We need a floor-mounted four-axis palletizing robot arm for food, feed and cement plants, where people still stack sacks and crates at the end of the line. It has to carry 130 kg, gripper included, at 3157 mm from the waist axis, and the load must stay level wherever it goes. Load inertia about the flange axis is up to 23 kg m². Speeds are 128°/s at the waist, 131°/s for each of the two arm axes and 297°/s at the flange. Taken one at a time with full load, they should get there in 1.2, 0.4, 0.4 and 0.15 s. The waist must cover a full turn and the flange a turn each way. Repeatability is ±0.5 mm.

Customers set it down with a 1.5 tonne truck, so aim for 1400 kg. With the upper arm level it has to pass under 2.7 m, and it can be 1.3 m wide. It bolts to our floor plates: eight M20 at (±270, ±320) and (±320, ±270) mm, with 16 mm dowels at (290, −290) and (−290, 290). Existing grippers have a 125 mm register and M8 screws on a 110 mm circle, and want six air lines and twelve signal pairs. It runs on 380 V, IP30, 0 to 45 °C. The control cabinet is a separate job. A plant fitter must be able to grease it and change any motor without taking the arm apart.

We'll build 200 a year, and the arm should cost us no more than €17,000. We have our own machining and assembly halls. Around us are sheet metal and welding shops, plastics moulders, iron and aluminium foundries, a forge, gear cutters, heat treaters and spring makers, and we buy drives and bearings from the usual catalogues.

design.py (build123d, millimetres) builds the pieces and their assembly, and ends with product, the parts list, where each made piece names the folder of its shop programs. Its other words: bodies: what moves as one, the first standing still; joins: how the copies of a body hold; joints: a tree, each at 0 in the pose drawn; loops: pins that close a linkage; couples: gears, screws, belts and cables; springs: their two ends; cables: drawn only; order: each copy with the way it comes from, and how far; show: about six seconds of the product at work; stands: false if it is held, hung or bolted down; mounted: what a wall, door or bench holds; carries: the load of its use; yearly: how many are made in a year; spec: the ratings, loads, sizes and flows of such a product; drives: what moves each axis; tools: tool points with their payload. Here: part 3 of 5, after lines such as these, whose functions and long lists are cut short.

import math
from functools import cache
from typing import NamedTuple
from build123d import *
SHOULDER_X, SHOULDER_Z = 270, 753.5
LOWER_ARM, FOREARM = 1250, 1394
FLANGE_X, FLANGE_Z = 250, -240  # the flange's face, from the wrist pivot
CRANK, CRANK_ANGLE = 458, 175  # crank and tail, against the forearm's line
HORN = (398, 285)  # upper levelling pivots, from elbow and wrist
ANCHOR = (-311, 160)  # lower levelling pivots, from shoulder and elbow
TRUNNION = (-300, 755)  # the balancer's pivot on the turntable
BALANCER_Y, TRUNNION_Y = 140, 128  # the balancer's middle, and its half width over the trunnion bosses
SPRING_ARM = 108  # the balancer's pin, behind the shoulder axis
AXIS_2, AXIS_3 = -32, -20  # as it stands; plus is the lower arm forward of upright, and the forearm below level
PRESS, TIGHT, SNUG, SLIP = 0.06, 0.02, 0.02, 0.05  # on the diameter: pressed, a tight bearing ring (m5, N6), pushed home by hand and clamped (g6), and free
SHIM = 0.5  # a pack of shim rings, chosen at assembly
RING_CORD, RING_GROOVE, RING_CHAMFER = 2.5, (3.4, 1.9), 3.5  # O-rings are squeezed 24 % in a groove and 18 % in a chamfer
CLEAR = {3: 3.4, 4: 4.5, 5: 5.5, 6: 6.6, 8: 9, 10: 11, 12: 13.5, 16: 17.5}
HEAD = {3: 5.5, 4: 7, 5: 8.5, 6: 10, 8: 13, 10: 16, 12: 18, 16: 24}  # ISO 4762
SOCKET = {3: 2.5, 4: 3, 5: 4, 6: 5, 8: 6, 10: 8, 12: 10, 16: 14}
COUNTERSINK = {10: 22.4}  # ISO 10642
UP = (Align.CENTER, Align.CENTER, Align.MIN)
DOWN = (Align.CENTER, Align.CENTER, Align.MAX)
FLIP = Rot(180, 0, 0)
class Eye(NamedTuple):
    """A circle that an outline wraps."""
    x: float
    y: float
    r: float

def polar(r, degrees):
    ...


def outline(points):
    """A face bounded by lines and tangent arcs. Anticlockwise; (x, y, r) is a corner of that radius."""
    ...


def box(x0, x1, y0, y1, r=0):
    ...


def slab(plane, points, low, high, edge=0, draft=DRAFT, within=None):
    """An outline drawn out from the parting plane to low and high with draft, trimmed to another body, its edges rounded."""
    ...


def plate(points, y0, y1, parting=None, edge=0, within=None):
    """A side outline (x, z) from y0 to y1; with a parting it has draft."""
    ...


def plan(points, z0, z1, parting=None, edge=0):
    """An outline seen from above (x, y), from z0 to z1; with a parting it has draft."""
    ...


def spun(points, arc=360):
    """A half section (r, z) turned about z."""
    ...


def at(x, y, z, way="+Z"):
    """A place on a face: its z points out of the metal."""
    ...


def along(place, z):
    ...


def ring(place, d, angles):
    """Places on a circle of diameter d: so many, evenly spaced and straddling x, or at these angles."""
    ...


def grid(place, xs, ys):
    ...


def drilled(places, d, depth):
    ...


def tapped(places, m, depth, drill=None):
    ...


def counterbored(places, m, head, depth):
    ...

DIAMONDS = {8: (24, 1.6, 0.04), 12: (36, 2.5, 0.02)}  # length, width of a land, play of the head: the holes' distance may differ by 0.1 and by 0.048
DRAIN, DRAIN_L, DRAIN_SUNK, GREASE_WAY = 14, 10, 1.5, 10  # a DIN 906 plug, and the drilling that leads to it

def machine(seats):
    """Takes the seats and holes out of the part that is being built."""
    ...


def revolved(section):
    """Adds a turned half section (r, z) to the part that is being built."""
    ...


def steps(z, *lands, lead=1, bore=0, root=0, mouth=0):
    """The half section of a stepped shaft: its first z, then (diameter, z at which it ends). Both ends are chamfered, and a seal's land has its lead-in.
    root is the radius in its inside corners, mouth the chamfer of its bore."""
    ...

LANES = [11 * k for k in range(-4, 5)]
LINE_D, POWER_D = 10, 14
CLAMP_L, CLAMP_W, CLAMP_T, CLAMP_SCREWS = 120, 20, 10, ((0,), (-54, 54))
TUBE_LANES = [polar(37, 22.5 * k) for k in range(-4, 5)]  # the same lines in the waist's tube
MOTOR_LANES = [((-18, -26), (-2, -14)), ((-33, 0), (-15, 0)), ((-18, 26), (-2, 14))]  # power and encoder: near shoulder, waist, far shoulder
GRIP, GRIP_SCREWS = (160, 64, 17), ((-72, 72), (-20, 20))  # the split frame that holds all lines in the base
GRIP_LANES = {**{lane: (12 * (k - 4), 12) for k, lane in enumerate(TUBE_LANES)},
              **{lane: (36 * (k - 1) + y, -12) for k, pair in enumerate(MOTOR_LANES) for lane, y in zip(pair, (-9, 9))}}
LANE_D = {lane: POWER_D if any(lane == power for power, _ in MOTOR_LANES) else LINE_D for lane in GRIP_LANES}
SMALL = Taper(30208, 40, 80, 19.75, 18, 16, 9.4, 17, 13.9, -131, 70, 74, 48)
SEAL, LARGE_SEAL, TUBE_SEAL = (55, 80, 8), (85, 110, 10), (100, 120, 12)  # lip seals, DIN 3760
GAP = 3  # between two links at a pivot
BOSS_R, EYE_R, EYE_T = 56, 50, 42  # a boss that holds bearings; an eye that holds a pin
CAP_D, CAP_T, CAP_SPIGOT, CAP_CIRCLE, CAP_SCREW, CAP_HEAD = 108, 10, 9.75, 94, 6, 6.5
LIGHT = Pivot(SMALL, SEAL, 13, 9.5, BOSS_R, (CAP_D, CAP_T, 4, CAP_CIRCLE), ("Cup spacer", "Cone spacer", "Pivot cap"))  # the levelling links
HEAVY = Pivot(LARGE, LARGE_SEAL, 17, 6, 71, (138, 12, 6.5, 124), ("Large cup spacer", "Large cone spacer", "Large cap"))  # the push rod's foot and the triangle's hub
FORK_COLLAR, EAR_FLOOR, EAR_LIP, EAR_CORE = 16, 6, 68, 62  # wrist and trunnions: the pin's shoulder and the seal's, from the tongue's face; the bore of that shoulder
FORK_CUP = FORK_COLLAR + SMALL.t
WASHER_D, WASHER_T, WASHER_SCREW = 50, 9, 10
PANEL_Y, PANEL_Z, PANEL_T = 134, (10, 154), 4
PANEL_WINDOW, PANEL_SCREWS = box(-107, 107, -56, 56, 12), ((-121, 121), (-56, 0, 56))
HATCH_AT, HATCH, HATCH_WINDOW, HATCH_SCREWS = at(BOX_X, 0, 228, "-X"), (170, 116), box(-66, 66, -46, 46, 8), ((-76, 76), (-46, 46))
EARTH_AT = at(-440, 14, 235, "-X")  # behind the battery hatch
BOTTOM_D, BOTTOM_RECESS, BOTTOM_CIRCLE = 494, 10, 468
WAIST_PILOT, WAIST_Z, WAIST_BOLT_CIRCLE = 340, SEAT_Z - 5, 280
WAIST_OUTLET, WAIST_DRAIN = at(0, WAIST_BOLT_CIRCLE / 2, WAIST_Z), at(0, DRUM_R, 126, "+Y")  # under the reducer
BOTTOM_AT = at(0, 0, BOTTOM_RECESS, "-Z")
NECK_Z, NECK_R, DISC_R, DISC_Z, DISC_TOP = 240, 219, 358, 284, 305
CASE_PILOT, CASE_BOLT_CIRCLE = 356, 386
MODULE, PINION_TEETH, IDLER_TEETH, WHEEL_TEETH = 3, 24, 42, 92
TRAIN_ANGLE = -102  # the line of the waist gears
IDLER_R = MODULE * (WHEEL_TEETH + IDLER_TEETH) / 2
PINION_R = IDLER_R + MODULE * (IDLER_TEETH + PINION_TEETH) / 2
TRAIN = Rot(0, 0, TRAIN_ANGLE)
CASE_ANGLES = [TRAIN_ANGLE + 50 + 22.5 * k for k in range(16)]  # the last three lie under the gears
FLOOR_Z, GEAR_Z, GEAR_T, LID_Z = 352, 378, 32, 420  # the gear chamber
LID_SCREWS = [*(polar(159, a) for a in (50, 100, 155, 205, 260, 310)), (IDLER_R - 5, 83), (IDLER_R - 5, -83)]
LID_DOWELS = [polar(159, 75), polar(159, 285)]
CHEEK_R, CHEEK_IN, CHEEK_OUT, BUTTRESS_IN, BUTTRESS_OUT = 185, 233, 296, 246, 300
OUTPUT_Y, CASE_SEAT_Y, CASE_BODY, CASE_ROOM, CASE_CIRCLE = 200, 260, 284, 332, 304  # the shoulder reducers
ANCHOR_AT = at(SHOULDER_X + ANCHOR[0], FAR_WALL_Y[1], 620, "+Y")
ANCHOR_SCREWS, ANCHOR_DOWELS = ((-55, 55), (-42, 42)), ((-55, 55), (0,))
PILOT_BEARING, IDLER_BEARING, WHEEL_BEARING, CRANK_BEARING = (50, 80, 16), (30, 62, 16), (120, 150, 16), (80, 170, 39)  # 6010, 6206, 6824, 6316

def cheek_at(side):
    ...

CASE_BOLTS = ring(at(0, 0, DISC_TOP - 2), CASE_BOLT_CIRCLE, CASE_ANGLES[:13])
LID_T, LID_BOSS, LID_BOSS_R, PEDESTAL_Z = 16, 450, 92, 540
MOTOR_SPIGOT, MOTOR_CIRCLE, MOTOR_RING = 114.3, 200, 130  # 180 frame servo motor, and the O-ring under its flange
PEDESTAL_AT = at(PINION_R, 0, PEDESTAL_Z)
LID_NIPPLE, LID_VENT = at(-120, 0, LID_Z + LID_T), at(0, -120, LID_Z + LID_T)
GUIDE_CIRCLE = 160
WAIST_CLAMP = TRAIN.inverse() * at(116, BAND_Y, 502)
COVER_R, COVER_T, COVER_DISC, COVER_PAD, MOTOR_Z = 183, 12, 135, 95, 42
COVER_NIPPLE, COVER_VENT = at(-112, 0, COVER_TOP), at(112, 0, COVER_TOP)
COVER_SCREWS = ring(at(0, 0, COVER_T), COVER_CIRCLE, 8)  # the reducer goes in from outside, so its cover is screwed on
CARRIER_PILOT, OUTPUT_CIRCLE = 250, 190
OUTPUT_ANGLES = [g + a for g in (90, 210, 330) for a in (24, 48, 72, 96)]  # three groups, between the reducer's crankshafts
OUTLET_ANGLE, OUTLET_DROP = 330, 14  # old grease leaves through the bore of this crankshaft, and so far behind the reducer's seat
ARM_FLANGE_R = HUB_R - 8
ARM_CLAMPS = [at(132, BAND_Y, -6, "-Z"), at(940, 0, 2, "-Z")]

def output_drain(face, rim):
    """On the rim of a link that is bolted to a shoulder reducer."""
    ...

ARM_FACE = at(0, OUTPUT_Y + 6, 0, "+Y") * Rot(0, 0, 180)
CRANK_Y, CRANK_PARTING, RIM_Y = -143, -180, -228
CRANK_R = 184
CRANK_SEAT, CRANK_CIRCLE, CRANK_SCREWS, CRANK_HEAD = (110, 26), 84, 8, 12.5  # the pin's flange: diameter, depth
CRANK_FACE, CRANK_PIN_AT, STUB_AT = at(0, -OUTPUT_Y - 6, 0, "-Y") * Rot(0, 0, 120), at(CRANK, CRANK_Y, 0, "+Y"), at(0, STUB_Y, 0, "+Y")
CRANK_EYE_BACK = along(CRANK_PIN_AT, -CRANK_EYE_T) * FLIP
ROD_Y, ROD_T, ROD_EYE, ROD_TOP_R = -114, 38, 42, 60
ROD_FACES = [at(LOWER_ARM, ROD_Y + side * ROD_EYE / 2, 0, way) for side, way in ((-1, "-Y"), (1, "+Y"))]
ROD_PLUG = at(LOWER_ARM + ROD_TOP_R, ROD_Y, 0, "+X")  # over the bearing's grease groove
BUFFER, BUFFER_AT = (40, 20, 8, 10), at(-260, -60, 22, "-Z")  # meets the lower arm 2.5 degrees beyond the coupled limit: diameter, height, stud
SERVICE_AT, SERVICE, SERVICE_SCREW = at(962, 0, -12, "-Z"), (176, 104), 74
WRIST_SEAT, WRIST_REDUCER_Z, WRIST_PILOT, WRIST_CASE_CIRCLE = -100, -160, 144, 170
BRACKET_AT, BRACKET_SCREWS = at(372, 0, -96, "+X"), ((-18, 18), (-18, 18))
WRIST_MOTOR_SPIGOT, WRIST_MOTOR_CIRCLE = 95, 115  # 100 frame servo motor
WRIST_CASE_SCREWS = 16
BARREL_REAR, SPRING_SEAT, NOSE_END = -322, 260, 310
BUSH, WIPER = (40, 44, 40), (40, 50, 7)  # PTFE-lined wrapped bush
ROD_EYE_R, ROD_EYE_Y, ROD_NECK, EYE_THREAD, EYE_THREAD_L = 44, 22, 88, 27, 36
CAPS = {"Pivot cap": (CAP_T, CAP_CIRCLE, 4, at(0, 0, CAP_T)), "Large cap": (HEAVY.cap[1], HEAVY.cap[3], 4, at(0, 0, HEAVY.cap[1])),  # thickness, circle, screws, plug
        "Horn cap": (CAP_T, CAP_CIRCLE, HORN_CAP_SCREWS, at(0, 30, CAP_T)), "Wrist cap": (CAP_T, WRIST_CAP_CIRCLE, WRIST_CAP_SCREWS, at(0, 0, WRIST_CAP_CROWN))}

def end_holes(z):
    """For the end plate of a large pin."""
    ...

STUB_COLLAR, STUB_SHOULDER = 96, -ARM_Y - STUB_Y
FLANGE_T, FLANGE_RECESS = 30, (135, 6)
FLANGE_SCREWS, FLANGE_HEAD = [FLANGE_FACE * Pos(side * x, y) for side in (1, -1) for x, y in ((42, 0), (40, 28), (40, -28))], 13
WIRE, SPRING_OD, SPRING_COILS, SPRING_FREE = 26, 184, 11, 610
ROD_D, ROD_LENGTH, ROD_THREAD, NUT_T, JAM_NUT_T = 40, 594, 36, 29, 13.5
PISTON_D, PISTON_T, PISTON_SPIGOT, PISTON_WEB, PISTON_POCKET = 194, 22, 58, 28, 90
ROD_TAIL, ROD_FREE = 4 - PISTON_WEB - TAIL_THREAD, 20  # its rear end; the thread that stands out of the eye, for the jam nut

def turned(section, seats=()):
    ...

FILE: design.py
# ---------------------------------------------------------------- waist gears, at their height above the floor
BACKLASH, PRESSURE_ANGLE = 0.06, 20  # each gear's share: 0.12 in a mesh, and 0.15 at the tool at full reach
SHAFT_D, KEY = 35, (10, 8, 50)  # the large motors' shaft; key to DIN 6885
KEY_TOP, SLEEVE_D, PINION_TOP, PINION_RELIEF = 20.8, 58, PEDESTAL_Z - 6, 455
SLIDE = 0.04  # a gear's bore is F7: it slides on the motor's shaft, and the key drives it
PINION_BORE_R = (SHAFT_D + SLIDE) / 2
WHEEL_PILOT, WHEEL_CIRCLE, WHEEL_BORE, WHEEL_HEAD = 200, 176, 106, 9


def tip_r(teeth):
    return MODULE * (teeth + 2) / 2


PILOT_Z = GEAR_Z - 6 - PILOT_BEARING[2]
PINION = [(21.5, PILOT_Z), *steps(PILOT_Z, (PILOT_BEARING[0] + TIGHT, GEAR_Z - 6), (SLEEVE_D, GEAR_Z - 1), (2 * tip_r(PINION_TEETH), GEAR_Z + GEAR_T + 1), (SLEEVE_D, PINION_TOP))[1:-1],
          (PINION_BORE_R + 1, PINION_TOP), (PINION_BORE_R, PINION_TOP - 1), (PINION_BORE_R, PINION_RELIEF), (21.5, PINION_RELIEF)]
IDLER_SEAT_R = (IDLER_BEARING[1] - TIGHT) / 2
IDLER = [(IDLER_SEAT_R + 0.5, GEAR_Z), (tip_r(IDLER_TEETH), GEAR_Z), (tip_r(IDLER_TEETH), GEAR_Z + GEAR_T), (42, GEAR_Z + GEAR_T, 1.5), (42, GEAR_Z + GEAR_T + 4), (27, GEAR_Z + GEAR_T + 4),
         (27, GEAR_Z + GEAR_T), (IDLER_SEAT_R, GEAR_Z + GEAR_T), (IDLER_SEAT_R, GEAR_Z + 0.5)]
WHEEL_HUB, WHEEL_SEAT_R = LID_Z + 14, (WHEEL_BEARING[0] + TIGHT) / 2
WHEEL = [(WHEEL_BORE / 2, GEAR_Z + 4), (WHEEL_PILOT / 2, GEAR_Z + 4), (WHEEL_PILOT / 2, GEAR_Z), (tip_r(WHEEL_TEETH), GEAR_Z), (tip_r(WHEEL_TEETH), GEAR_Z + GEAR_T), (64, GEAR_Z + GEAR_T, 2),
         (64, WHEEL_HUB - WHEEL_BEARING[2]), (WHEEL_SEAT_R, WHEEL_HUB - WHEEL_BEARING[2]), (WHEEL_SEAT_R, WHEEL_HUB - 2), (WHEEL_SEAT_R - 1, WHEEL_HUB - 1), (WHEEL_BORE / 2, WHEEL_HUB - 1)]
WHEEL_SCREWS = ring(at(0, 0, GEAR_Z + GEAR_T), WHEEL_CIRCLE, 8)
WHEEL_SEATS = counterbored(WHEEL_SCREWS, 8, WHEEL_HEAD, GEAR_T - 3)


def tooth_gaps(teeth, z0, z1):
    """The gaps of an involute spur gear with a tooth on x."""
    pitch_r = MODULE * teeth / 2
    base_r, root_r = pitch_r * math.cos(math.radians(PRESSURE_ANGLE)), pitch_r - 1.25 * MODULE

    def involute(r):
        a = math.acos(min(base_r / r, 1))
        return math.degrees(math.tan(a) - a)

    half = 90 / teeth + math.degrees(BACKLASH / 2 / pitch_r) - involute(pitch_r)
    start, end = max(base_r, pitch_r - MODULE), tip_r(teeth) + 0.3
    flank = [polar(r, half + involute(r)) for r in (start + (end - start) * k / 5 for k in range(6))]
    other = [(x, -y) for x, y in flank]
    root = [(root_r, side * (flank[0][1] - 0.25 * MODULE - 0.35 * (start - pitch_r + MODULE))) for side in (1, -1)]
    gap = Face(Wire([Edge.make_spline([Vector(p) for p in flank]), Edge.make_line(flank[-1], other[-1]), Edge.make_spline([Vector(p) for p in other]), Edge.make_line(*root),
                     Edge.make_tangent_arc(root[0], (0.35, 1), flank[0]), Edge.make_tangent_arc(root[1], (0.35, -1), other[0])]))
    solid = Solid.extrude(Pos(0, 0, z0) * gap, (0, 0, z1 - z0))
    return [Rot(0, 0, (k + 0.5) * 360 / teeth) * solid for k in range(teeth)]


def make_pinion():
    with BuildPart() as pinion:
        revolved(PINION)
        add(tooth_gaps(PINION_TEETH, GEAR_Z - 2, GEAR_Z + GEAR_T + 2), mode=Mode.SUBTRACT)
        add(plan(box(0, KEY_TOP, -KEY[0] / 2, KEY[0] / 2), PINION_RELIEF, PINION_TOP), mode=Mode.SUBTRACT)
    return pinion.part


def make_idler():
    with BuildPart() as idler:
        revolved(IDLER)
        add(tooth_gaps(IDLER_TEETH, GEAR_Z - 1, GEAR_Z + GEAR_T + 1), mode=Mode.SUBTRACT)
    return idler.part


def make_centre_wheel():
    with BuildPart() as wheel:
        revolved(WHEEL)
        add(tooth_gaps(WHEEL_TEETH, GEAR_Z - 1, GEAR_Z + GEAR_T + 1), mode=Mode.SUBTRACT)
        machine(WHEEL_SEATS)
    return wheel.part


# ================================================================ sheet pieces and the board
SHEET_T, BULKHEAD_HOLE, SLIT = 3, 20.4, 0.15
POWER_SOCKET, SIGNAL_SOCKET = (-38, -27, 130), (-58, 27, 83)  # on the panel: x, y, pitch of the screws
SOCKET_SCREW_Y, SOCKET_BODY_Y, SOCKET_BACK = 16, 17, 18
PANEL_USER, PANEL_AIR = (75, -30), [(x, y) for x in (20, 52, 84) for y in (10, 40)]
BOARD, BOARD_T, BOARD_HOLES, STANDOFF = (110, 76), 1.6, ((-49, 49), (-32, 32)), (4.2, 8)
BOARD_PLUG, CELL_X, CELL_YS, CELL_PEGS = (0, -30), -26, (20, -2), ((2.75, 6), (49.23, -6))  # holders for AA cells, with two pegs each
BEND_R, WING_ANGLE, WING, BRACKET_Y, BRACKET_Z, BRACKET_TAB = 3, 45, 98, (-62, 40), (-56, 42), (30, -126)
PORT_COLUMNS, PORT_ROWS, USER_Z = (36, 72), (24, -7, -38), 8
WING_PLANE = Plane((BRACKET_AT.position.X - BEND_R + polar(BEND_R, -WING_ANGLE)[0], BRACKET_Y[0] + polar(BEND_R, -WING_ANGLE)[1], 0),
                   x_dir=(*polar(1, 90 - WING_ANGLE), 0), z_dir=(*polar(1, -WING_ANGLE), 0))  # the wing's inner face
WRIST_PORTS = [WING_PLANE.location * Pos(-x, z, SHEET_T) for x in PORT_COLUMNS for z in PORT_ROWS]
WRIST_USER = at(BRACKET_AT.position.X + SHEET_T, 8, USER_Z, "+X")


def socket_screws(socket):
    x, y, pitch = socket
    return [(x + sx * pitch / 2, y + sy * SOCKET_SCREW_Y) for sx in (-1, 1) for sy in (-1, 1)]


def socket_window(socket):
    x, y, pitch = socket
    return box(x - pitch / 2 + 9, x + pitch / 2 - 9, y - SOCKET_BODY_Y - 0.5, y + SOCKET_BODY_Y + 0.5, 2)


def sheet(points, holes, windows=(), thick=SHEET_T, seats=(), slits=()):
    """A flat piece: its outline, round holes as (x, y, d), windows, and slits from point to point."""
    with BuildPart() as piece:
        with BuildSketch() as blank:
            add(outline(points))
            for x, y, d in holes:
                with Locations((x, y)):
                    Circle(d / 2, mode=Mode.SUBTRACT)
            for window in windows:
                add(outline(window), mode=Mode.SUBTRACT)
            for a, b in slits:
                add(outline([Eye(*a, SLIT / 2), Eye(*b, SLIT / 2)]), mode=Mode.SUBTRACT)
        extrude(blank.sketch, amount=thick, dir=(0, 0, 1))
        machine(seats)
    return piece.part


BOTTOM_PLATE = ([Eye(0, 0, BOTTOM_D / 2)], [(*polar(BOTTOM_CIRCLE / 2, 22.5 + 45 * k), CLEAR[6]) for k in range(8)])
PANEL = (box(-PANEL_Y, PANEL_Y, -72, 72, 6), [*((x, y, CLEAR[6]) for x in PANEL_SCREWS[0] for y in PANEL_SCREWS[1]), *((x, y, BULKHEAD_HOLE) for x, y in [PANEL_USER, *PANEL_AIR])],
         [socket_window(POWER_SOCKET), socket_window(SIGNAL_SOCKET)])
PANEL_SEATS = tapped([at(x, y, PANEL_T) for s in (POWER_SOCKET, SIGNAL_SOCKET) for x, y in socket_screws(s)], 4, PANEL_T + 1, PANEL_T + 1)
BATTERY_HATCH = (box(-HATCH[0] / 2, HATCH[0] / 2, -HATCH[1] / 2, HATCH[1] / 2, 6), [(x, y, CLEAR[6]) for x in HATCH_SCREWS[0] for y in HATCH_SCREWS[1]])
BATTERY_HATCH_SEATS = drilled(grid(at(0, 0, SHEET_T), *BOARD_HOLES), STANDOFF[0], SHEET_T + 1)
SERVICE_COVER = ([Eye(side * (SERVICE[0] - SERVICE[1]) / 2, 0, SERVICE[1] / 2) for side in (-1, 1)], [(side * SERVICE_SCREW, 0, CLEAR[6]) for side in (-1, 1)])


# A rubber disc over the waist's tube grips every line at the turning end of its twist, as the frame in the base does at the fixed one.
# It is slit from its rim to every hole, so that the finished harness is laid in from the side
GUIDE_R, GUIDE_T, GUIDE_GRIP, GUIDE_SCREW = 92, 10, 0.3, 8
GUIDE_SCREWS = [polar(GUIDE_CIRCLE / 2, TRAIN_ANGLE + 45 + 90 * k) for k in range(4)]
CABLE_GUIDE = ([Eye(0, 0, GUIDE_R)], [*((*p, GUIDE_SCREW - GUIDE_GRIP) for p in GUIDE_SCREWS), *((*p, d - GUIDE_GRIP) for p, d in LANE_D.items())])
GUIDE_SLITS = [((GUIDE_R + 1, 0), TUBE_LANES[4]), *zip(TUBE_LANES, TUBE_LANES[1:]), ((-GUIDE_R - 1, 0), MOTOR_LANES[1][0]), *MOTOR_LANES,
               *((MOTOR_LANES[1][1], MOTOR_LANES[k][1]) for k in (0, 2))]


def make_cable_guide():
    return sheet(*CABLE_GUIDE, thick=GUIDE_T, slits=GUIDE_SLITS)


def make_bottom_plate():
    return sheet(*BOTTOM_PLATE)


def make_connector_panel():
    return sheet(*PANEL, PANEL_T, PANEL_SEATS)


def make_battery_hatch():
    return sheet(*BATTERY_HATCH, seats=BATTERY_HATCH_SEATS)


def make_service_cover():
    return sheet(*SERVICE_COVER)


def make_battery_board():
    holes = [(x, y, 3.2) for x in BOARD_HOLES[0] for y in BOARD_HOLES[1]] + [(CELL_X + dx, y + dy, 2.64) for y in CELL_YS for dx, dy in CELL_PEGS]
    return sheet(box(-BOARD[0] / 2, BOARD[0] / 2, -BOARD[1] / 2, BOARD[1] / 2), holes, thick=BOARD_T)


BRACKET_FRONT = [(BRACKET_Y[0], BRACKET_Z[0]), (-BRACKET_TAB[0], BRACKET_Z[0], 5), (-BRACKET_TAB[0], BRACKET_TAB[1], 5), (BRACKET_TAB[0], BRACKET_TAB[1], 5),
                 (BRACKET_Y[1], BRACKET_Z[0], 5), (BRACKET_Y[1], BRACKET_Z[1], 5), (BRACKET_Y[0], BRACKET_Z[1])]  # (y, z)


def make_port_bracket():
    x = BRACKET_AT.position.X
    with BuildPart() as bracket:
        add(slab(Plane.YZ.offset(x), BRACKET_FRONT, 0, SHEET_T, draft=0))
        add(Pos(x - BEND_R, BRACKET_Y[0]) * Rot(0, 0, -WING_ANGLE) * spun(box(BEND_R, BEND_R + SHEET_T, *BRACKET_Z), WING_ANGLE))
        add(slab(WING_PLANE, [(-WING, BRACKET_Z[0], 5), (0, BRACKET_Z[0]), (0, BRACKET_Z[1]), (-WING, BRACKET_Z[1], 5)], 0, SHEET_T, draft=0))
        machine(drilled([*WRIST_PORTS, WRIST_USER], BULKHEAD_HOLE, SHEET_T) + drilled(grid(along(BRACKET_AT, SHEET_T), *BRACKET_SCREWS), CLEAR[6], SHEET_T))
    return bracket.part


# ================================================================ bought: motors (flange on z = 0, shaft along +z)
class Motor(NamedTuple):
    frame: float
    flange: float
    notch: float  # the body's corners are cut back to here, for the screws
    body: float
    length: float
    spigot: float
    circle: float
    screw: int
    shaft: float
    reach: float
    key: tuple
    stator: tuple  # outside, bore, from, to
    brake: tuple  # outside, from, to
    encoder: tuple


BIG = Motor(180, 20, 58, 217, 247, MOTOR_SPIGOT, MOTOR_CIRCLE, 12, SHAFT_D, 79, KEY, (150, 96, 35, 140), (120, 160, 198), (58, 205, 235))
LITTLE = Motor(100, 12, 33, 148, 185, WRIST_MOTOR_SPIGOT, WRIST_MOTOR_CIRCLE, 8, 19, 55, (6, 6, 32), (82, 50, 20, 88), (66, 104, 126), (52, 140, 170))
KEY_AT = {BIG: 45, LITTLE: 33}  # the key's middle, from the flange
PLUGS = {"large": (40, 46, 62), "small": (23, 28, 48), "encoder": (16, 20, 40)}  # thread, outside, length
SOCKET_L = 12
SHOULDER_SOCKETS = [("large", at(-114, -30, -165)), ("encoder", at(-102, 14, -165))]  # angled toward the flange
WAIST_SOCKETS = [(kind, Rot(0, 0, -90) * p) for kind, p in SHOULDER_SOCKETS]
WRIST_SOCKETS = [("small", at(-66, 36, -80, "-X")), ("encoder", at(-66, 11, -80, "-X"))]

def motor_case(m, sockets, extras):
    half = m.frame / 2
    corner = [(half, m.notch, 3), (m.notch, m.notch, 6), (m.notch, half, 3)]
    cross = [(*Vector(x, y).rotate(Axis.Z, a), )[:2] + (r,) for a in (0, 90, 180, 270) for x, y, r in corner]
    with BuildPart() as case:
        add(plan(box(-half, half, -half, half, m.frame / 10), -m.flange, 0))
        add(plan(cross, -m.body, -m.flange))
        Cylinder((m.spigot - SLIP) / 2, 3, align=UP)
        add(extras)
        add([p * Solid.make_cylinder(PLUGS[kind][0] / 2, SOCKET_L) for kind, p in sockets])
        if m is BIG:  # cooling grooves beside each corner
            add([Rot(0, 0, a) * plan(box(half - 4, half + 1, y - 2.5, y + 2.5), -m.body + 12, -m.flange - 4) for a in (0, 90, 180, 270) for y in (-49, -38, 38, 49)], mode=Mode.SUBTRACT)
        rooms = [(m.stator[0], m.stator[2] - 8, m.brake[1] - 6), (m.brake[0], m.brake[1] - 6, m.brake[2]), (m.encoder[0], m.brake[2], m.encoder[2]), (m.shaft + 5 + SLIP, -3, m.brake[1])]
        add([plan([Eye(0, 0, d / 2)], -b, -a) for d, a, b in rooms], mode=Mode.SUBTRACT)
        machine(drilled(ring(Location(), m.circle, 4), CLEAR[m.screw], m.flange))
    return case.part


def big_motor_end(turn):
    """The ribbed dome over the encoder, the terminal box with its service socket, and the two angled receptacles."""
    end = -BIG.length
    fins = [Rot(0, 0, 15 * k) * plate([(30, end + 1), (42, end + 1), (76, -BIG.body - 12), (76, 1 - BIG.body), (30, 1 - BIG.body)], -2, 2) for k in range(24)]
    return [spun([(0, end), (37, end, 3), (44, 1 - BIG.body), (0, 1 - BIG.body)]), *fins, plan(box(-28, 28, -128, -80, 4), 2 - BIG.body, 58 - BIG.body),
            at(0, -127, 30 - BIG.body, "-Y") * Solid.make_cylinder(17, 22),
            *(Rot(0, 0, turn) * plan(side, 8 - BIG.body, -165) for side in (box(-137, -84, -54, -6, 4), box(-114, -84, -10, 28, 4)))]


def make_shoulder_motor_case():
    return motor_case(BIG, SHOULDER_SOCKETS, big_motor_end(0))


def make_waist_motor_case():
    return motor_case(BIG, WAIST_SOCKETS, big_motor_end(-90))


def make_wrist_motor_case():
    return motor_case(LITTLE, WRIST_SOCKETS, [plan(box(-34, 34, -34, 34, 16), -LITTLE.length, 1 - LITTLE.body, edge=3), plan(box(-66, -49, -14, 48, 3), -132, -48),
                                              plan(box(-48, 48, -32, 32, 4), -LITTLE.body - 8, 1 - LITTLE.body)])


def key_solid(m, tight=0):
    wide, high, long = m.key[0] - tight, *m.key[1:]
    return slab(Plane(at(m.shaft / 2 - 0.6 * high, 0, KEY_AT[m], "+X")), [Eye(0, side * (long - wide) / 2, wide / 2) for side in (-1, 1)], 0, high, draft=0)


def make_key(m):
    with BuildPart() as key:
        add(key_solid(m))
    return key.part


def make_rotor(m):
    _, bore, a, b = m.stator
    with BuildPart() as rotor:
        revolved(steps(-m.encoder[1] - 10, (m.shaft / 2, -m.brake[2]), (m.shaft + 5, -b), (bore - 2, -a), (m.shaft + 5, 4), (m.shaft + TIGHT, m.reach)))
        add(key_solid(m, TIGHT), mode=Mode.SUBTRACT)
    return rotor.part


def make_stator(m):
    od, bore, a, b = m.stator
    return turned([(bore / 2, -b), (bore / 2 + 4, -b), (bore / 2 + 4, -b - 7, 2), (od / 2 - 6, -b - 7, 2), (od / 2 - 6, -b), (od / 2, -b), (od / 2, -a), (od / 2 - 6, -a),
                   (od / 2 - 6, 7 - a, 2), (bore / 2 + 4, 7 - a, 2), (bore / 2 + 4, -a), (bore / 2, -a)])


def make_brake(m):
    return turned(steps(-m.brake[2], (m.brake[0], -m.brake[1]), bore=m.shaft + 6))


def make_encoder(m):
    d, a, b = m.encoder
    return turned([(0, -b), (d / 2, -b), (d / 2, -a), (m.shaft / 4 + 0.5, -a), (m.shaft / 4 + 0.5, -a - 12), (0, -a - 12)])


def make_plug(kind):
    thread, d, long = PLUGS[kind]
    return turned([(0, SOCKET_L), (thread / 2, SOCKET_L), (thread / 2, 2), (d / 2, 2), (d / 2, 18), (d / 2 - 2, 19), (d / 2 - 2, long - 10), (d / 2 - 4, long), (0, long)])


# ================================================================ bought: cycloidal reducers
WAIST_RATIO, SHOULDER_RATIO, WRIST_RATIO = 35.61, 159, 81
CRANKSHAFT_WAY = 20  # grease passes the cycloid discs and leaves along the crankshafts; one such way is drawn
WAIST_CASE_R, WAIST_CASE_Z, WAIST_BOLT_Z = 206, 158, 217
WAIST_RACES, SHOULDER_RACES, WRIST_RACES = (162, 184, 22, (160, 214)), (112, 132, 20, (14, 74)), (56, 67, 12, (10, 58))  # inner and outer radius, width, places
CASE_FLANGE, CARRIER_BACK, OUTPUT_BOLT_Z = (CASE_SEAT_Y - OUTPUT_Y, 84), 104, 82
WRIST_OUTPUT_Z = FLANGE_Z + FLANGE_T - FLANGE_RECESS[1]
WRIST_FLANGE = (WRIST_REDUCER_Z - WRIST_OUTPUT_Z - 20, WRIST_REDUCER_Z - WRIST_OUTPUT_Z)
WAIST_CASE_HOLES = ring(at(0, 0, NECK_Z), CASE_BOLT_CIRCLE, CASE_ANGLES)
WAIST_GEAR_HOLES = ring(at(0, 0, GEAR_Z + 4), WHEEL_CIRCLE, 8)


def case_bore(races, z0, z1):
    """The inside of a reducer's case, from z1 down to z0: two bearing seats with the pin ring between them."""
    inner, outer, wide, (a, b) = races
    return [(outer - 6, z1), (outer - 6, b + wide), (outer, b + wide), (outer, b), (inner + 4, b), (inner + 4, a + wide), (outer, a + wide), (outer, a), (outer - 6, a), (outer - 6, z0)]


def make_main_bearing(races):
    inner, outer, wide, _ = races
    a, b = inner + wide / 4, outer - wide / 4
    return turned([(inner + SLIP / 2, 0), (a, 0), (a, 2), (b, 2), (b, 0), (outer, 0), (outer, wide), (b, wide), (b, wide - 2), (a, wide - 2), (a, wide), (inner + SLIP / 2, wide)])


def make_waist_reducer_case():
    with BuildPart() as case:
        revolved([(WAIST_CASE_R - 4, WAIST_CASE_Z), (WAIST_CASE_R - 4, 170), (WAIST_CASE_R, 170), (WAIST_CASE_R, NECK_Z), (CASE_PILOT / 2 - SLIP / 2, NECK_Z), (CASE_PILOT / 2 - SLIP / 2, NECK_Z + 10),
                  (173, NECK_Z + 10), (173, 236), *case_bore(WAIST_RACES, WAIST_CASE_Z, 0)[2:]])
        add([Rot(0, 0, 30 * k + 12) * plan(box(WAIST_CASE_R - 12, 230, -24, 24, 5), 171, 208) for k in range(12)], mode=Mode.SUBTRACT)
        machine(tapped(WAIST_CASE_HOLES, 12, 24, 24))
    return case.part


def make_waist_reducer_carrier():
    r = WAIST_PILOT / 2 - SLIP / 2
    return turned([(51, WAIST_Z), (r, WAIST_Z), (r, 156), (WAIST_RACES[0], 156), (WAIST_RACES[0], 238), (171, 238), (171, 256), (70.1, 256), (70.1, 204.9), (51, 204.9)],
                  counterbored(ring(at(0, 0, 256), WAIST_BOLT_CIRCLE, 12), 16, 256 - WAIST_BOLT_Z, 256 - WAIST_Z) + drilled([along(WAIST_OUTLET, 256 - WAIST_Z)], CRANKSHAFT_WAY, 256 - WAIST_Z))


def make_waist_reducer_gear():
    return turned(steps(205, (140, GEAR_Z - 12), (WHEEL_PILOT - SLIP, GEAR_Z + 4), bore=WHEEL_BORE), tapped(WAIST_GEAR_HOLES, 8, 16, 16))


def make_shoulder_reducer_case():
    r, (a, b) = (CASE_BODY - SLIP) / 2, CASE_FLANGE
    return turned([(r - 1, 12), (r, 13), (r, a), (162.5, a), (162.5, b), (r, b), (r, 96), *case_bore(SHOULDER_RACES, 12, 96)], drilled(ring(at(0, 0, b), CASE_CIRCLE, 16), CLEAR[12], b - a))


def make_shoulder_reducer_carrier():
    r = (CARRIER_PILOT - SLIP) / 2
    return turned([(0, 0), (r - 1, 0), (r, 1), (r, 11), (SHOULDER_RACES[0], 11), (SHOULDER_RACES[0], 97), (120, 97), (120, CARRIER_BACK), (28.1, CARRIER_BACK), (28.1, 23.9), (0, 23.9)],
                  counterbored(ring(at(0, 0, CARRIER_BACK), OUTPUT_CIRCLE, OUTPUT_ANGLES), 16, CARRIER_BACK - OUTPUT_BOLT_Z, CARRIER_BACK)
                  + drilled(ring(at(0, 0, CARRIER_BACK), OUTPUT_CIRCLE, [OUTLET_ANGLE]), CRANKSHAFT_WAY, CARRIER_BACK))


class InputGear(NamedTuple):
    """Comes loose with its reducer, bored and slotted for the motor whose flange lies at z = face; a set screw bears on the key."""
    motor: Motor
    d: float
    tip: float
    face: float
    screw: int
    screw_z: float


SHOULDER_GEAR = InputGear(BIG, 56, 26, CHEEK_OUT + MOTOR_Z - OUTPUT_Y, 8, 110)
WRIST_GEAR = InputGear(LITTLE, 34, 28, WRIST_SEAT - WRIST_OUTPUT_Z, 5, 92)


def on_key(g):
    """Where the set screw's tip bears."""
    return at(g.motor.shaft / 2 + 0.4 * g.motor.key[1], 0, g.screw_z, "+X")


def input_gear(g):
    m, d, z0, face = g[:4]
    r, wall = (m.shaft + SLIDE) / 2, d / 2 - on_key(g).position.X
    with BuildPart() as gear:
        revolved([(0, z0), (0.3 * d, z0), (0.3 * d, face - m.reach - 8), (d / 2, face - m.reach - 8), (d / 2, face - 4), (r, face - 4), (r, face - m.reach - 2), (0, face - m.reach - 2)])
        add(plan(box(0, m.shaft / 2 + 0.4 * m.key[1] + 0.2, -m.key[0] / 2, m.key[0] / 2), face - m.reach, face), mode=Mode.SUBTRACT)
        machine(tapped([along(on_key(g), wall)], g.screw, wall, wall))
    return gear.part


def make_shoulder_reducer_gear():
    return input_gear(SHOULDER_GEAR)


def make_wrist_reducer_case():
    (a, b), r = WRIST_FLANGE, (WRIST_PILOT - SLIP) / 2
    return turned([(79, 8), (79, a), (91, a), (92, a + 1), (92, b), (r, b), (r, 76), *case_bore(WRIST_RACES, 8, 76)], drilled(ring(at(0, 0, b), WRIST_CASE_CIRCLE, WRIST_CASE_SCREWS), CLEAR[6], b - a))


WRIST_CARRIER_HOLES = [at(p.position.X, p.position.Y, 0, "-Z") for p in FLANGE_SCREWS]


def make_wrist_reducer_carrier():
    r = (FLANGE_RECESS[0] - SLIP) / 2
    return turned([(0, 0), (r - 0.6, 0), (r, 0.6), (r, 7), (WRIST_RACES[0], 7), (WRIST_RACES[0], 77), (60, 77), (60, 82), (17.1, 82), (17.1, 25.9), (0, 25.9)], tapped(WRIST_CARRIER_HOLES, 12, 24, 24))


def make_wrist_reducer_gear():
    return input_gear(WRIST_GEAR)


# ================================================================ bought: bearings, seals, fittings and fasteners
def make_cup(b):
    """A taper roller bearing's outer ring, its back on z = 0."""
    slope = math.tan(math.radians(b.angle))
    return turned([(0.04 - b.apex * slope, 0), (b.od / 2, 0, 1.5), (b.od / 2, b.cup), (0.04 + (b.cup - b.apex) * slope, b.cup)])


def make_cone(b):
    """Its inner ring with the rollers, its back at z = t."""
    middle = 0.44 * b.t
    outer_r = (middle - b.apex) * math.tan(math.radians(b.angle))
    half = b.roller / 2 / math.hypot(outer_r, middle - b.apex)
    lean, s, long = math.radians(b.angle) - half, (middle - b.apex) / math.cos(math.radians(b.angle)), 0.66 * b.cone
    low, high = b.t - 0.87 * b.cone, b.t - 0.19 * b.cone
    r_low, r_high = ((z - b.apex) * math.tan(lean - half) + 0.3 for z in (low, high))
    with BuildPart() as cone:
        revolved([(b.bore / 2, b.t - b.cone), (r_low, b.t - b.cone), (r_low, low), (r_high, high), (r_high + 3, high), (r_high + 3, b.t), (b.bore / 2, b.t, 1.5)])
        with Locations(*[Rot(0, 0, 360 * k / b.count) * Pos(0, 0, b.apex) * Rot(0, math.degrees(lean), 0) * Pos(0, 0, s) for k in range(b.count)]):
            Cone((s - long / 2) * math.tan(half), (s + long / 2) * math.tan(half), long)
    return cone.part


def make_outer_ring(size):
    bore, od, wide = size
    inner = (bore + od) / 4 + (od - bore) / 10
    with BuildPart() as outer:
        revolved([(inner, 0), (od / 2, 0, 1), (od / 2, wide, 1), (inner, wide)])
        with Locations((0, 0, wide / 2)):
            Torus((bore + od) / 4, (od - bore) / 7 + 0.03, mode=Mode.SUBTRACT)
    return outer.part


def make_inner_ring(size):
    bore, od, wide = size
    outer = (bore + od) / 4 - (od - bore) / 10
    with BuildPart() as inner:
        revolved([(bore / 2, 0, 1), (outer, 0), (outer, wide), (bore / 2, wide, 1)])
        with Locations((0, 0, wide / 2)):
            Torus((bore + od) / 4, (od - bore) / 7)
    return inner.part


def make_swivel_ring(size, mode):
    """A spherical roller bearing's outer ring, or its inner ring with rollers and seals as one body; its middle lies on z = 0."""
    bore, od, wide = size
    with BuildPart() as part:
        revolved(box(bore / 2, od / 2, -wide / 2, wide / 2, 1))
        Sphere(od / 2 - (od - bore) / 8 + (0.03 if mode == Mode.SUBTRACT else 0), mode=mode)
    return part.part


def make_seal(size):
    """A lip seal, its closed back on z = 0."""
    r, outer, wide = size[0] / 2, size[1] / 2, size[2]
    return turned([(r + 1, 0), (outer, 0), (outer, wide), (outer - 2, wide), (outer - 2, 2), (r + 3, 2), (r + 3, wide - 1), (r + 1, wide - 1), (r - 0.2, wide - 3), (r + 1, 3)])


def make_wiper():
    """Its lip looks along z."""
    r, outer, wide = WIPER[0] / 2, WIPER[1] / 2, WIPER[2]
    return turned([(r + 1.5, 0), (outer, 0), (outer, wide), (r + 2, wide), (r + 0.8, wide + 3), (r - 0.6, wide + 3), (r - 0.6, wide + 2.2), (r + 1.5, wide - 3)])


def make_bush():
    return turned(steps(0, (BUSH[1], BUSH[2]), lead=0.5, bore=BUSH[0] + 0.06))


CUP_SHIM = (SMALL.back, SMALL.od)


def make_ring(bore, od, thick=SHIM):
    return turned(box((bore + SLIP) / 2, (od - SLIP) / 2, 0, thick))


def make_o_ring(bore):
    with BuildPart() as o_ring:
        Torus((bore + RING_CORD) / 2, RING_CORD / 2)
    return o_ring.part


def make_spring():
    return turned(box(SPRING_OD / 2 - WIRE, SPRING_OD / 2, 0, SPRING_FITTED))


def hexagon(across, z0, z1):
    return plan([polar(across / math.sqrt(3), 30 + 60 * k) for k in range(6)], z0, z1)


def socket_screw(section, across, top, deep):
    with BuildPart() as screw:
        revolved(section)
        add(hexagon(across, top - deep, top), mode=Mode.SUBTRACT)
    return screw.part


def shank(m, long):
    return [(0, -long), (m / 2 - 0.6, -long), (m / 2, 0.6 - long)]


def make_screw(m, long):
    """ISO 4762."""
    return socket_screw([*shank(m, long), (m / 2, 0), (HEAD[m] / 2, 0), (HEAD[m] / 2, 0.9 * m), (HEAD[m] / 2 - 0.1 * m, m), (0, m)], SOCKET[m], m, 0.55 * m)


def make_button_screw(m, long):
    """ISO 7380."""
    r, high = 0.875 * m, 0.55 * m
    return socket_screw([*shank(m, long), (m / 2, 0), (r, 0), (r, 0.15 * high), (0.9 * r, 0.4 * high), (0.4 * m + 0.1, high), (0, high)], 2 * m / 3, high, 0.35 * m)


def make_sunk_screw(m, long):
    """ISO 10642, its top on z = 0."""
    return socket_screw([*shank(m, long), (m / 2, (m - COUNTERSINK[m]) / 2), (COUNTERSINK[m] / 2, 0), (0, 0)], 0.6 * m, 0, 0.4 * m)


def make_set_screw(m, long):
    """ISO 4026."""
    return socket_screw([*shank(m, long), (m / 2, 0), (0, 0)], m / 2, 0, m / 2)


def make_drain_plug():
    """DIN 906, its top on z = 0."""
    r = DRAIN / 2
    return socket_screw([(0, -DRAIN_L), (r - 0.9, -DRAIN_L), (r, 0.9 - DRAIN_L), (r, -0.9), (r - 0.9, 0), (0, 0)], 7, 0, 5)


def make_buffer():
    d, high, m, stud = BUFFER
    return turned([*shank(m, stud), (m / 2, 0), (d / 2, 0), (d / 2, high, 4), (0, high)])


def make_shoulder_screw():
    """ISO 7379, 8 x 10 with M6; its shoulder seats on z = 0."""
    r, top = GUIDE_SCREW / 2, GUIDE_T + 5.5
    return socket_screw([*shank(6, 11), (3, -2.6), (2.3, -2.6), (2.3, 0), (r, 0), (r, GUIDE_T), (6.5, GUIDE_T), (6.5, top - 0.5), (6, top), (0, top)], 4, top, 3.3)


LUG_L, LUG_T, LUG_RISE, LOCK_WASHER = 26.5, 1, 2.8, (6.4, 11, 0.7)


def make_earth_lug():
    """Its wire leaves along x."""
    with BuildPart() as lug:
        Cylinder(6, LUG_T, align=UP)
        add(plan(box(0, 14, -2.4, 2.4), 0, LUG_T))
        add(slab(Plane(at(13, 0, LUG_RISE, "+X")), [Eye(0, 0, 3.35)], 0, LUG_L - 13, draft=0))
        Cylinder(3.2, LUG_T, align=UP, mode=Mode.SUBTRACT)
    return lug.part


def make_dowel(d, long):
    return turned(steps(0, (d, long), lead=0.1 * d))


def make_diamond_pin(d):
    """Its shank is pressed in to half its length; its head is relieved along x."""
    long, land, play = DIAMONDS[d]
    with BuildPart() as pin:
        revolved(steps(0, (d + TIGHT, long / 2), (d - play, long), lead=0.1 * d))
        x, y = land / 2, math.sqrt((d - play) ** 2 - land ** 2) / 2
        flank = [(x, d), (x, y), (0.4 * d, 0), (x, -y), (x, -d), (d, 0)]
        add([Rot(0, 0, a) * plan(flank, long / 2, long) for a in (0, 180)], mode=Mode.SUBTRACT)
    return pin.part


def make_nut(d, across, high):
    with BuildPart() as nut:
        add(hexagon(across, 0, high))
        Cylinder(d / 2, high, align=UP, mode=Mode.SUBTRACT)
    return nut.part


def make_nipple():
    with BuildPart() as nipple:
        revolved([*shank(6, 5.5), (3, 3), (2.45, 4.4), (2.45, 5.8), (3.25, 6.8), (3.25, 7.9), (1.6, 10.5), (0, 10.5)])
        add(hexagon(7, 0, 3))
    return nipple.part


BULKHEAD_L, BULKHEAD_OUT, PORT_D = 16, 22, 16.66  # R3/8 port


def make_air_bulkhead():
    with BuildPart() as union:
        add(hexagon(22, 0, BULKHEAD_OUT))
        Cylinder(10, BULKHEAD_L, align=DOWN)
        add(spun([(0, -BULKHEAD_L), (5.1, -BULKHEAD_L), (5.1, 0), (3.75, 0), (3.75, 10), (PORT_D / 2, 10), (PORT_D / 2, BULKHEAD_OUT), (0, BULKHEAD_OUT)]), mode=Mode.SUBTRACT)
    return union.part


def make_user_socket():
    return turned([(0, -BULKHEAD_L), (10, -BULKHEAD_L), (10, 0), (15, 0), (15, 3), (12, 3), (12, 6), (14, 6), (14, 16, 2), (0, 16)])


def make_panel_socket(pitch):
    """A heavy-duty rectangular socket in its bulkhead housing."""
    x = pitch / 2
    with BuildPart() as socket:
        add(plan(box(-x - 5, x + 5, -21.5, 21.5, 4), 0, 4))
        add(plan(box(6 - x, x - 6, -21, 21, 4), 4, 28))
        add(plan(box(9.5 - x, x - 9.5, -SOCKET_BODY_Y, SOCKET_BODY_Y, 2), -SOCKET_BACK, 0))
        add(plan(box(10 - x, x - 10, -SOCKET_BODY_Y, SOCKET_BODY_Y, 2), 14, 28), mode=Mode.SUBTRACT)
        machine(drilled(grid(at(0, 0, 4), (-x, x), (-SOCKET_SCREW_Y, SOCKET_SCREW_Y)), CLEAR[4], 4))
    return socket.part


def make_clamp_half():
    """Its back lies on z = 0."""
    with BuildPart() as half:
        Box(CLAMP_W, CLAMP_L, CLAMP_T, align=UP)
        with Locations(*[(0, y, CLAMP_T) for y in LANES]):
            Cylinder(LINE_D / 2, CLAMP_W, rotation=(0, 90, 0), mode=Mode.SUBTRACT)
        machine(drilled(grid(at(0, 0, CLAMP_T), *CLAMP_SCREWS), CLEAR[5], CLAMP_T))
    return half.part


def make_cable_frame():
    long, high, thick = GRIP
    holes = [*((*GRIP_LANES[lane], d) for lane, d in LANE_D.items()), *((x, y, CLEAR[5]) for x in GRIP_SCREWS[0] for y in GRIP_SCREWS[1])]
    return sheet(box(-long / 2, long / 2, -high / 2, high / 2, 4), holes, thick=thick)


def make_standoff():
    return turned(box(1.5, STANDOFF[0] / 2, 0, STANDOFF[1]))


# ================================================================ where the links stand
def link(origin, degrees):
    """A link whose x points so many degrees above +x."""
    return Location(origin, (0, -degrees, 0))


def towards(origin, length, degrees):
    x, z = polar(length, degrees)
    return origin + Vector(x, 0, z)


ARM_ANGLE, FOREARM_ANGLE = 90 - AXIS_2, -AXIS_3
SHOULDER = Vector(SHOULDER_X, 0, SHOULDER_Z)
ELBOW = towards(SHOULDER, LOWER_ARM, ARM_ANGLE)
WRIST = towards(ELBOW, FOREARM, FOREARM_ANGLE)
CRANK_PIN = towards(SHOULDER, CRANK, CRANK_ANGLE + FOREARM_ANGLE)
ANCHOR_PIN = SHOULDER + Vector(ANCHOR[0], 0, ANCHOR[1])
SPRING_EYE = towards(SHOULDER, SPRING_ARM, ARM_ANGLE + 90)
TRUNNION_AT = Vector(TRUNNION[0], 0, TRUNNION[1])
EYE_REACH, ROD_WAY = (SPRING_EYE - TRUNNION_AT).length, (SPRING_EYE - TRUNNION_AT).normalized()
PISTON_Z = EYE_REACH - ROD_NECK - ROD_FREE - ROD_LENGTH - PISTON_SPIGOT
SPRING_FITTED = math.ceil(10 * (SPRING_SEAT - PISTON_Z)) / 10

ORIGIN = Location()
ARM_P, FOREARM_P, WRIST_P = link(SHOULDER, ARM_ANGLE), link(ELBOW, FOREARM_ANGLE), Location(WRIST)
CRANK_P, ROD_P = link(SHOULDER, CRANK_ANGLE + FOREARM_ANGLE), link(CRANK_PIN, ARM_ANGLE)
TRIANGLE_P, UPPER_P = Location(ELBOW), link(ELBOW + Vector(HORN[0], 0, HORN[1]), FOREARM_ANGLE)
ANCHOR_P, LOWER_P = Location(ANCHOR_PIN), link(ANCHOR_PIN, ARM_ANGLE)
BOARD_P = along(along(HATCH_AT, SHEET_T) * FLIP, STANDOFF[1])
LUG_P = along(EARTH_AT, LOCK_WASHER[2]) * Rot(0, 0, 90)
BALANCER_P = link(TRUNNION_AT + Vector(0, BALANCER_Y, 0), math.degrees(math.atan2(ROD_WAY.Z, ROD_WAY.X)) - 90)

# ================================================================ the list of copies, their joins and the order of assembly
PLACES, BODIES, JOINS = {}, {}, []


def copy(piece, body, place):
    """Lists one more copy of a piece, and gives its name."""
    PLACES.setdefault(piece, []).append(place)
    name = f"{piece}-{len(PLACES[piece])}"
    BODIES.setdefault(body, []).append(name)
    return name


def way(place):
    """Where the z of a place points."""
    return [round(v, 6) for v in Plane(place).z_dir]


def put(names, source, travel=60):
    """A step: the copies come in along the z of a place, or from a direction."""
    return {"put": [names] if isinstance(names, str) else list(names), "from": way(source) if isinstance(source, Location) else list(source), "travel": travel}


def group(name, first, rest):
    """What is built aside on one piece."""
    return {"group": name, "steps": [{"put": [first] if isinstance(first, str) else first}, *rest]}


def screws(piece, body, places, travel=50):
    return put([copy(piece, body, p) for p in places], places[0], int(piece.rpartition("x")[2]) + travel)


def pressed(piece, body, place, into, source=None, travel=60):
    name = copy(piece, body, place)
    JOINS.append([name, into, "press"])
    return name, put(name, source or place, travel)


def locating_pins(d, places, body, into):
    """Presses in a dowel and a diamond pin, whose relief looks at the dowel."""
    long, (first, second) = DIAMONDS[d][0], places
    clocked = Plane(second.position, x_dir=first.position - second.position, z_dir=Plane(second).z_dir).location
    return put([pressed(f"{kind} {d}x{long}", body, along(p, -long / 2), into)[0] for kind, p in (("Dowel", first), ("Diamond pin", clocked))], first)


def taper(b, back, source, outer, inner, cup_in=None, cone_on=None):
    """A taper roller bearing whose cup has its back at a place; either its cup or its cone is a tight fit."""
    cup, cone = copy(f"Cup {b.size}", outer, back), copy(f"Cone {b.size}", inner, back)
    JOINS.append([cup, cup_in, "press"] if cup_in else [cone, cone_on, "press"])
    return put([cup, cone], source, 110)


def ball_bearing(size, place, outer, inner):
    return [copy(f"Outer ring {size}", outer, place), copy(f"Inner ring {size}", inner, place)]


def swivel(size, place, source, eye, body, pin_body, plug):
    """Presses a spherical roller bearing into its eye by the outer ring, and closes its grease way."""
    rings = ball_bearing(size, place, body, pin_body)
    JOINS.append([rings[0], eye, "press"])
    return [put(rings, source), put(copy("Grease plug", body, along(plug, -0.5)), plug)]


def o_ring(piece, body, face, squeezed=RING_CORD):
    return put(copy(piece, body, along(face, -squeezed / 2)), face, 330)


def grease_ports(nipple, vent, body):
    """The plug comes out while grease is pumped in, so that no seal is blown."""
    return [put(copy("Grease nipple", body, nipple), nipple), put(copy("Vent plug", body, vent), vent)]


def drain(place, body):
    """The outlet on a reducer's output side: it is opened, and new grease is pumped through from the motor's side until it comes out."""
    return put(copy("Drain plug", body, along(place, -DRAIN_SUNK)), place)


def washer(place, body, p=LIGHT):
    piece, heads = ("Pin washer", [along(place, WASHER_T)]) if p is LIGHT else ("End plate", [place * h for h in end_holes(WASHER_T)])
    return [put(copy(piece, body, place), place), screws("Sunk screw M10x30", body, heads)]


def cap(place, body, piece="Pivot cap"):
    thick, circle, angles, plug = CAPS[piece]
    return [put(copy(piece, body, place), place), screws("Screw M6x16", body, ring(along(place, thick - CAP_HEAD), circle, angles)), put(copy("Grease plug", body, place * plug), place)]


def link_pin(place, body, eye):
    """Presses an overhung pin into its eye, and draws it home."""
    return [pressed("Link pin", body, place, eye)[1], *washer(along(place, -EYE_T) * FLIP, body)]


def fill_boss(place, body, boss, pin_body, p=LIGHT):
    """On the bench: the seal, and both bearings, pressed in by their cups, with the two spacers between them."""
    return [pressed(f"Seal {p.seal[0]}", body, along(place, GAP), boss, place * FLIP)[1], taper(p.bearing, along(place, p.cups[0]) * FLIP, place, body, pin_body, boss),
            put(copy(p.pieces[0], body, along(place, p.cups[0])), place), put(copy(p.pieces[1], pin_body, along(place, p.cones[0])), place),
            taper(p.bearing, along(place, p.cups[1]), place, body, pin_body, boss)]


def close_boss(place, body, pin_body, p=LIGHT, lid=None):
    return [*washer(along(place, p.pin_end), pin_body, p), *cap(along(place, p.end), body, lid or p.pieces[2])]


def fill_ear(place, body, ear, pin_body, pin):
    """Seal, bearing, and the shim that sets its preload."""
    return [pressed(f"Seal {SEAL[0]}", body, along(place, EAR_FLOOR), ear)[1], taper(SMALL, along(place, FORK_CUP) * FLIP, place, body, pin_body, cone_on=pin),
            put(copy("Cup shim", body, along(place, FORK_CUP)), place)]


def motor(name, m, place, body, rotor_body):
    """A servo motor with its key; gives the unit's copies, the rotor's name last, and the step that presses the key in."""
    unit = [copy(f"{name} motor {part}", body, place) for part in ("case", "stator", "brake", "encoder")] + [copy(f"{name} motor rotor", rotor_body, place)]
    return unit, pressed("Key 10x8" if m is BIG else "Key 6x6", rotor_body, place, unit[-1], place * Rot(0, 90, 0), 20)[1]


def fit_gear(name, g, place, body, motor_at):
    """Slides a reducer's input gear on its motor's shaft, and locks it."""
    size = f"Set screw M{g.screw}x{g.screw}"
    return [put(copy(f"{name} reducer gear", body, place), motor_at, 100), screws(size, body, [place * along(on_key(g), g.screw)])]


def motor_screws(piece, m, place, body):
    return screws(piece, body, ring(along(place, -m.flange) * FLIP, m.circle, 4))


def plugs(sockets, place, body):
    return [put(copy(f"{kind.capitalize()} plug", body, place * p), place * p, 20) for kind, p in sockets]


def bulkheads(piece, body, places, thick):
    return [put([copy(piece, body, p) for p in places], places[0]), put([copy("Lock nut", body, along(p, -thick) * FLIP) for p in places], places[0] * FLIP, 20)]


def clamp(place, body):
    top = along(place, 2 * CLAMP_T)
    return [put(copy("Clamp half", body, p), place, 200) for p in (place, top * Rot(0, 180, 0))] + [screws("Screw M5x30", body, grid(top, *CLAMP_SCREWS), 200)]


def fit_base():
    base, floor = copy("Base", "base", ORIGIN), BOTTOM_AT
    order = [group("base", base, [put(copy("Bottom plate", "base", floor), floor), screws("Button screw M6x12", "base", ring(along(floor, SHEET_T), BOTTOM_CIRCLE, 8))]), {"put": ["@base"]}, drain(WAIST_DRAIN, "base")]
    order += [put(copy("Cable tube", "base", ORIGIN), ORIGIN), o_ring("Tube ring", "base", at(0, 0, WAIST_Z))]
    unit = [copy("Waist reducer carrier", "base", ORIGIN), copy("Waist reducer case", "turntable", ORIGIN), copy("Waist reducer gear", "centre wheel", TRAIN),
            *(copy("Waist reducer bearing", "turntable", Pos(0, 0, z)) for z in WAIST_RACES[3])]
    return order + [put(unit, ORIGIN, 330), screws("Screw M16x90", "base", ring(at(0, 0, WAIST_BOLT_Z), WAIST_BOLT_CIRCLE, 12))]


def fit_waist():
    """All that is pressed into the turntable goes in on the bench, so that no press bears on the reducer."""
    table, idler_at = copy("Turntable", "turntable", ORIGIN), TRAIN * Pos(IDLER_R, 0)
    pilot = ball_bearing(6010, TRAIN * Pos(PINION_R, 0, PILOT_Z), "turntable", "waist rotor")
    JOINS.append([pilot[0], table, "press"])
    shaft, step = pressed("Idler shaft", "turntable", idler_at, table)
    bench = [put(pilot, ORIGIN, 80), step, locating_pins(8, [TRAIN * at(x, y, LID_Z) for x, y in LID_DOWELS], "turntable", table),
             locating_pins(12, grid(ANCHOR_AT, *ANCHOR_DOWELS), "turntable", table)]
    order = [group("turntable", table, bench), put("@turntable", ORIGIN, 240), screws("Screw M12x80", "turntable", CASE_BOLTS, 640)]
    wheel = copy("Centre wheel", "centre wheel", TRAIN)
    order += [put(wheel, ORIGIN, 100), screws("Screw M8x30", "centre wheel", [TRAIN * along(p, -WHEEL_HEAD) for p in WHEEL_SCREWS])]
    rings = ball_bearing(6824, Pos(0, 0, WHEEL_HUB - WHEEL_BEARING[2]), "turntable", "centre wheel")
    JOINS.append([rings[1], wheel, "press"])
    order += [put(rings, ORIGIN), pressed("Pinion", "waist rotor", TRAIN * Pos(PINION_R, 0), pilot[1], travel=100)[1]]
    idler = copy("Idler", "idler", idler_at * Rot(0, 0, 180 / IDLER_TEETH))
    pair = [ball_bearing(6206, along(idler_at, GEAR_Z + k * IDLER_BEARING[2]), "idler", "turntable") for k in (1, 0)]
    JOINS.extend(j for outer, inner in pair for j in ([outer, idler, "press"], [inner, shaft, "press"]))
    order += [group("idler", idler, [put(rings, FLIP) for rings in pair]), put("@idler", ORIGIN, 80)]
    cover = copy("Gear cover", "turntable", TRAIN)
    order += [put(cover, ORIGIN, 140), screws("Screw M8x30", "turntable", [TRAIN * at(x, y, LID_Z + LID_T - 2) for x, y in LID_SCREWS]),
              pressed("Seal 100", "turntable", at(0, 0, LID_BOSS, "-Z"), cover, ORIGIN)[1], *grease_ports(TRAIN * LID_NIPPLE, TRAIN * LID_VENT, "turntable"),
              put(copy("Cable guide", "turntable", at(0, 0, LID_BOSS)), ORIGIN), put([copy("Shoulder screw", "turntable", at(*p, LID_BOSS)) for p in GUIDE_SCREWS], ORIGIN)]
    place = TRAIN * PEDESTAL_AT * FLIP
    unit, key = motor("Waist", BIG, place, "turntable", "waist rotor")
    order += [o_ring("Motor ring", "turntable", TRAIN * PEDESTAL_AT, RING_GROOVE[1]), group("waist motor", unit, [key]), put("@waist motor", ORIGIN, 100),
              motor_screws("Screw M12x35", BIG, place, "turntable")]
    return order + plugs(WAIST_SOCKETS, place, "turntable") + clamp(TRAIN * WAIST_CLAMP, "turntable")

def fit_lower_arm():
    """Lower arm, crank and push rod are joined on the bench, and hoisted between the cheeks."""
    arm, crank, rod = copy("Lower arm", "lower arm", ARM_P), copy("Crank", "crank", CRANK_P), copy("Push rod", "push rod", ROD_P)
    stub, stub_step = pressed("Crank stub", "crank", CRANK_P * STUB_AT, crank, travel=80)
    rings = ball_bearing(6316, along(CRANK_P * STUB_AT, STUB_SHOULDER), "lower arm", "crank")
    JOINS.extend([[rings[1], stub, "press"], [rings[0], arm, "press"]])
    pin, heads = CRANK_P * CRANK_PIN_AT, ring(CRANK_P * along(CRANK_EYE_BACK, -CRANK_HEAD), CRANK_CIRCLE, CRANK_SCREWS)
    top = swivel(2210, ROD_P * at(LOWER_ARM, ROD_Y, 0, "+Y"), ROD_P * ROD_FACES[0], rod, "push rod", "forearm", ROD_P * ROD_PLUG)
    return [group("push rod", rod, [*fill_boss(pin, "push rod", rod, "crank", HEAVY), *top]),
            group("crank", crank, [stub_step, put(rings, pin), put(copy("Crank pin", "crank", pin), pin), screws("Screw M12x30", "crank", heads), drain(CRANK_P * output_drain(CRANK_FACE, CRANK_R), "crank"),
                                   put("@push rod", pin, 90), *washer(along(pin, HEAVY.pin_end), "crank", HEAVY), *cap(ROD_P * at(0, CRANK_Y + HEAVY.end, 0, "+Y"), "push rod", "Large cap")]),
            group("lower arm", arm, [*(s for p in ARM_CLAMPS for s in clamp(ARM_P * p, "lower arm")), drain(ARM_P * output_drain(ARM_FACE, ARM_FLANGE_R), "lower arm"), put("@crank", pin * FLIP)]),
            put("@lower arm", ORIGIN, 450)]


def fit_shoulder(side, body, face):
    """One shoulder drive, from outside: reducer, cover, motor."""
    rotor, cheek = f"{body} rotor", cheek_at(side)
    carrier_at, case_at = along(face, -6), along(cheek, OUTPUT_Y - CHEEK_OUT)
    place = along(cheek, MOTOR_Z) * FLIP
    unit = [copy("Shoulder reducer case", "turntable", case_at), copy("Shoulder reducer carrier", body, carrier_at),
            *(copy("Shoulder reducer bearing", "turntable", along(case_at, z)) for z in SHOULDER_RACES[3])]
    order = [put(unit, cheek, 120), screws("Screw M12x40", "turntable", ring(along(case_at, CASE_FLANGE[1]), CASE_CIRCLE, 16)),
             screws("Screw M16x100", body, ring(along(carrier_at, OUTPUT_BOLT_Z), OUTPUT_CIRCLE, OUTPUT_ANGLES)),
             group(f"{body} cover", copy("Shoulder cover", "turntable", cheek), [put(copy("Cover ring", "turntable", along(cheek, -RING_CORD / 2)), cheek * FLIP)]), put(f"@{body} cover", cheek),
             screws("Screw M6x16", "turntable", [cheek * along(p, -CAP_HEAD) for p in COVER_SCREWS]), *grease_ports(cheek * COVER_NIPPLE, cheek * COVER_VENT, "turntable"),
             o_ring("Motor ring", "turntable", along(cheek, MOTOR_Z), RING_GROOVE[1])]
    unit, key = motor("Shoulder", BIG, place, "turntable", rotor)
    name = f"{body} motor"
    return order + [group(name, unit, [key, *fit_gear("Shoulder", SHOULDER_GEAR, case_at, rotor, place)]), put(f"@{name}", cheek, 130),
                    motor_screws("Screw M12x35", BIG, place, "turntable"), *plugs(SHOULDER_SOCKETS, place, "turntable")]
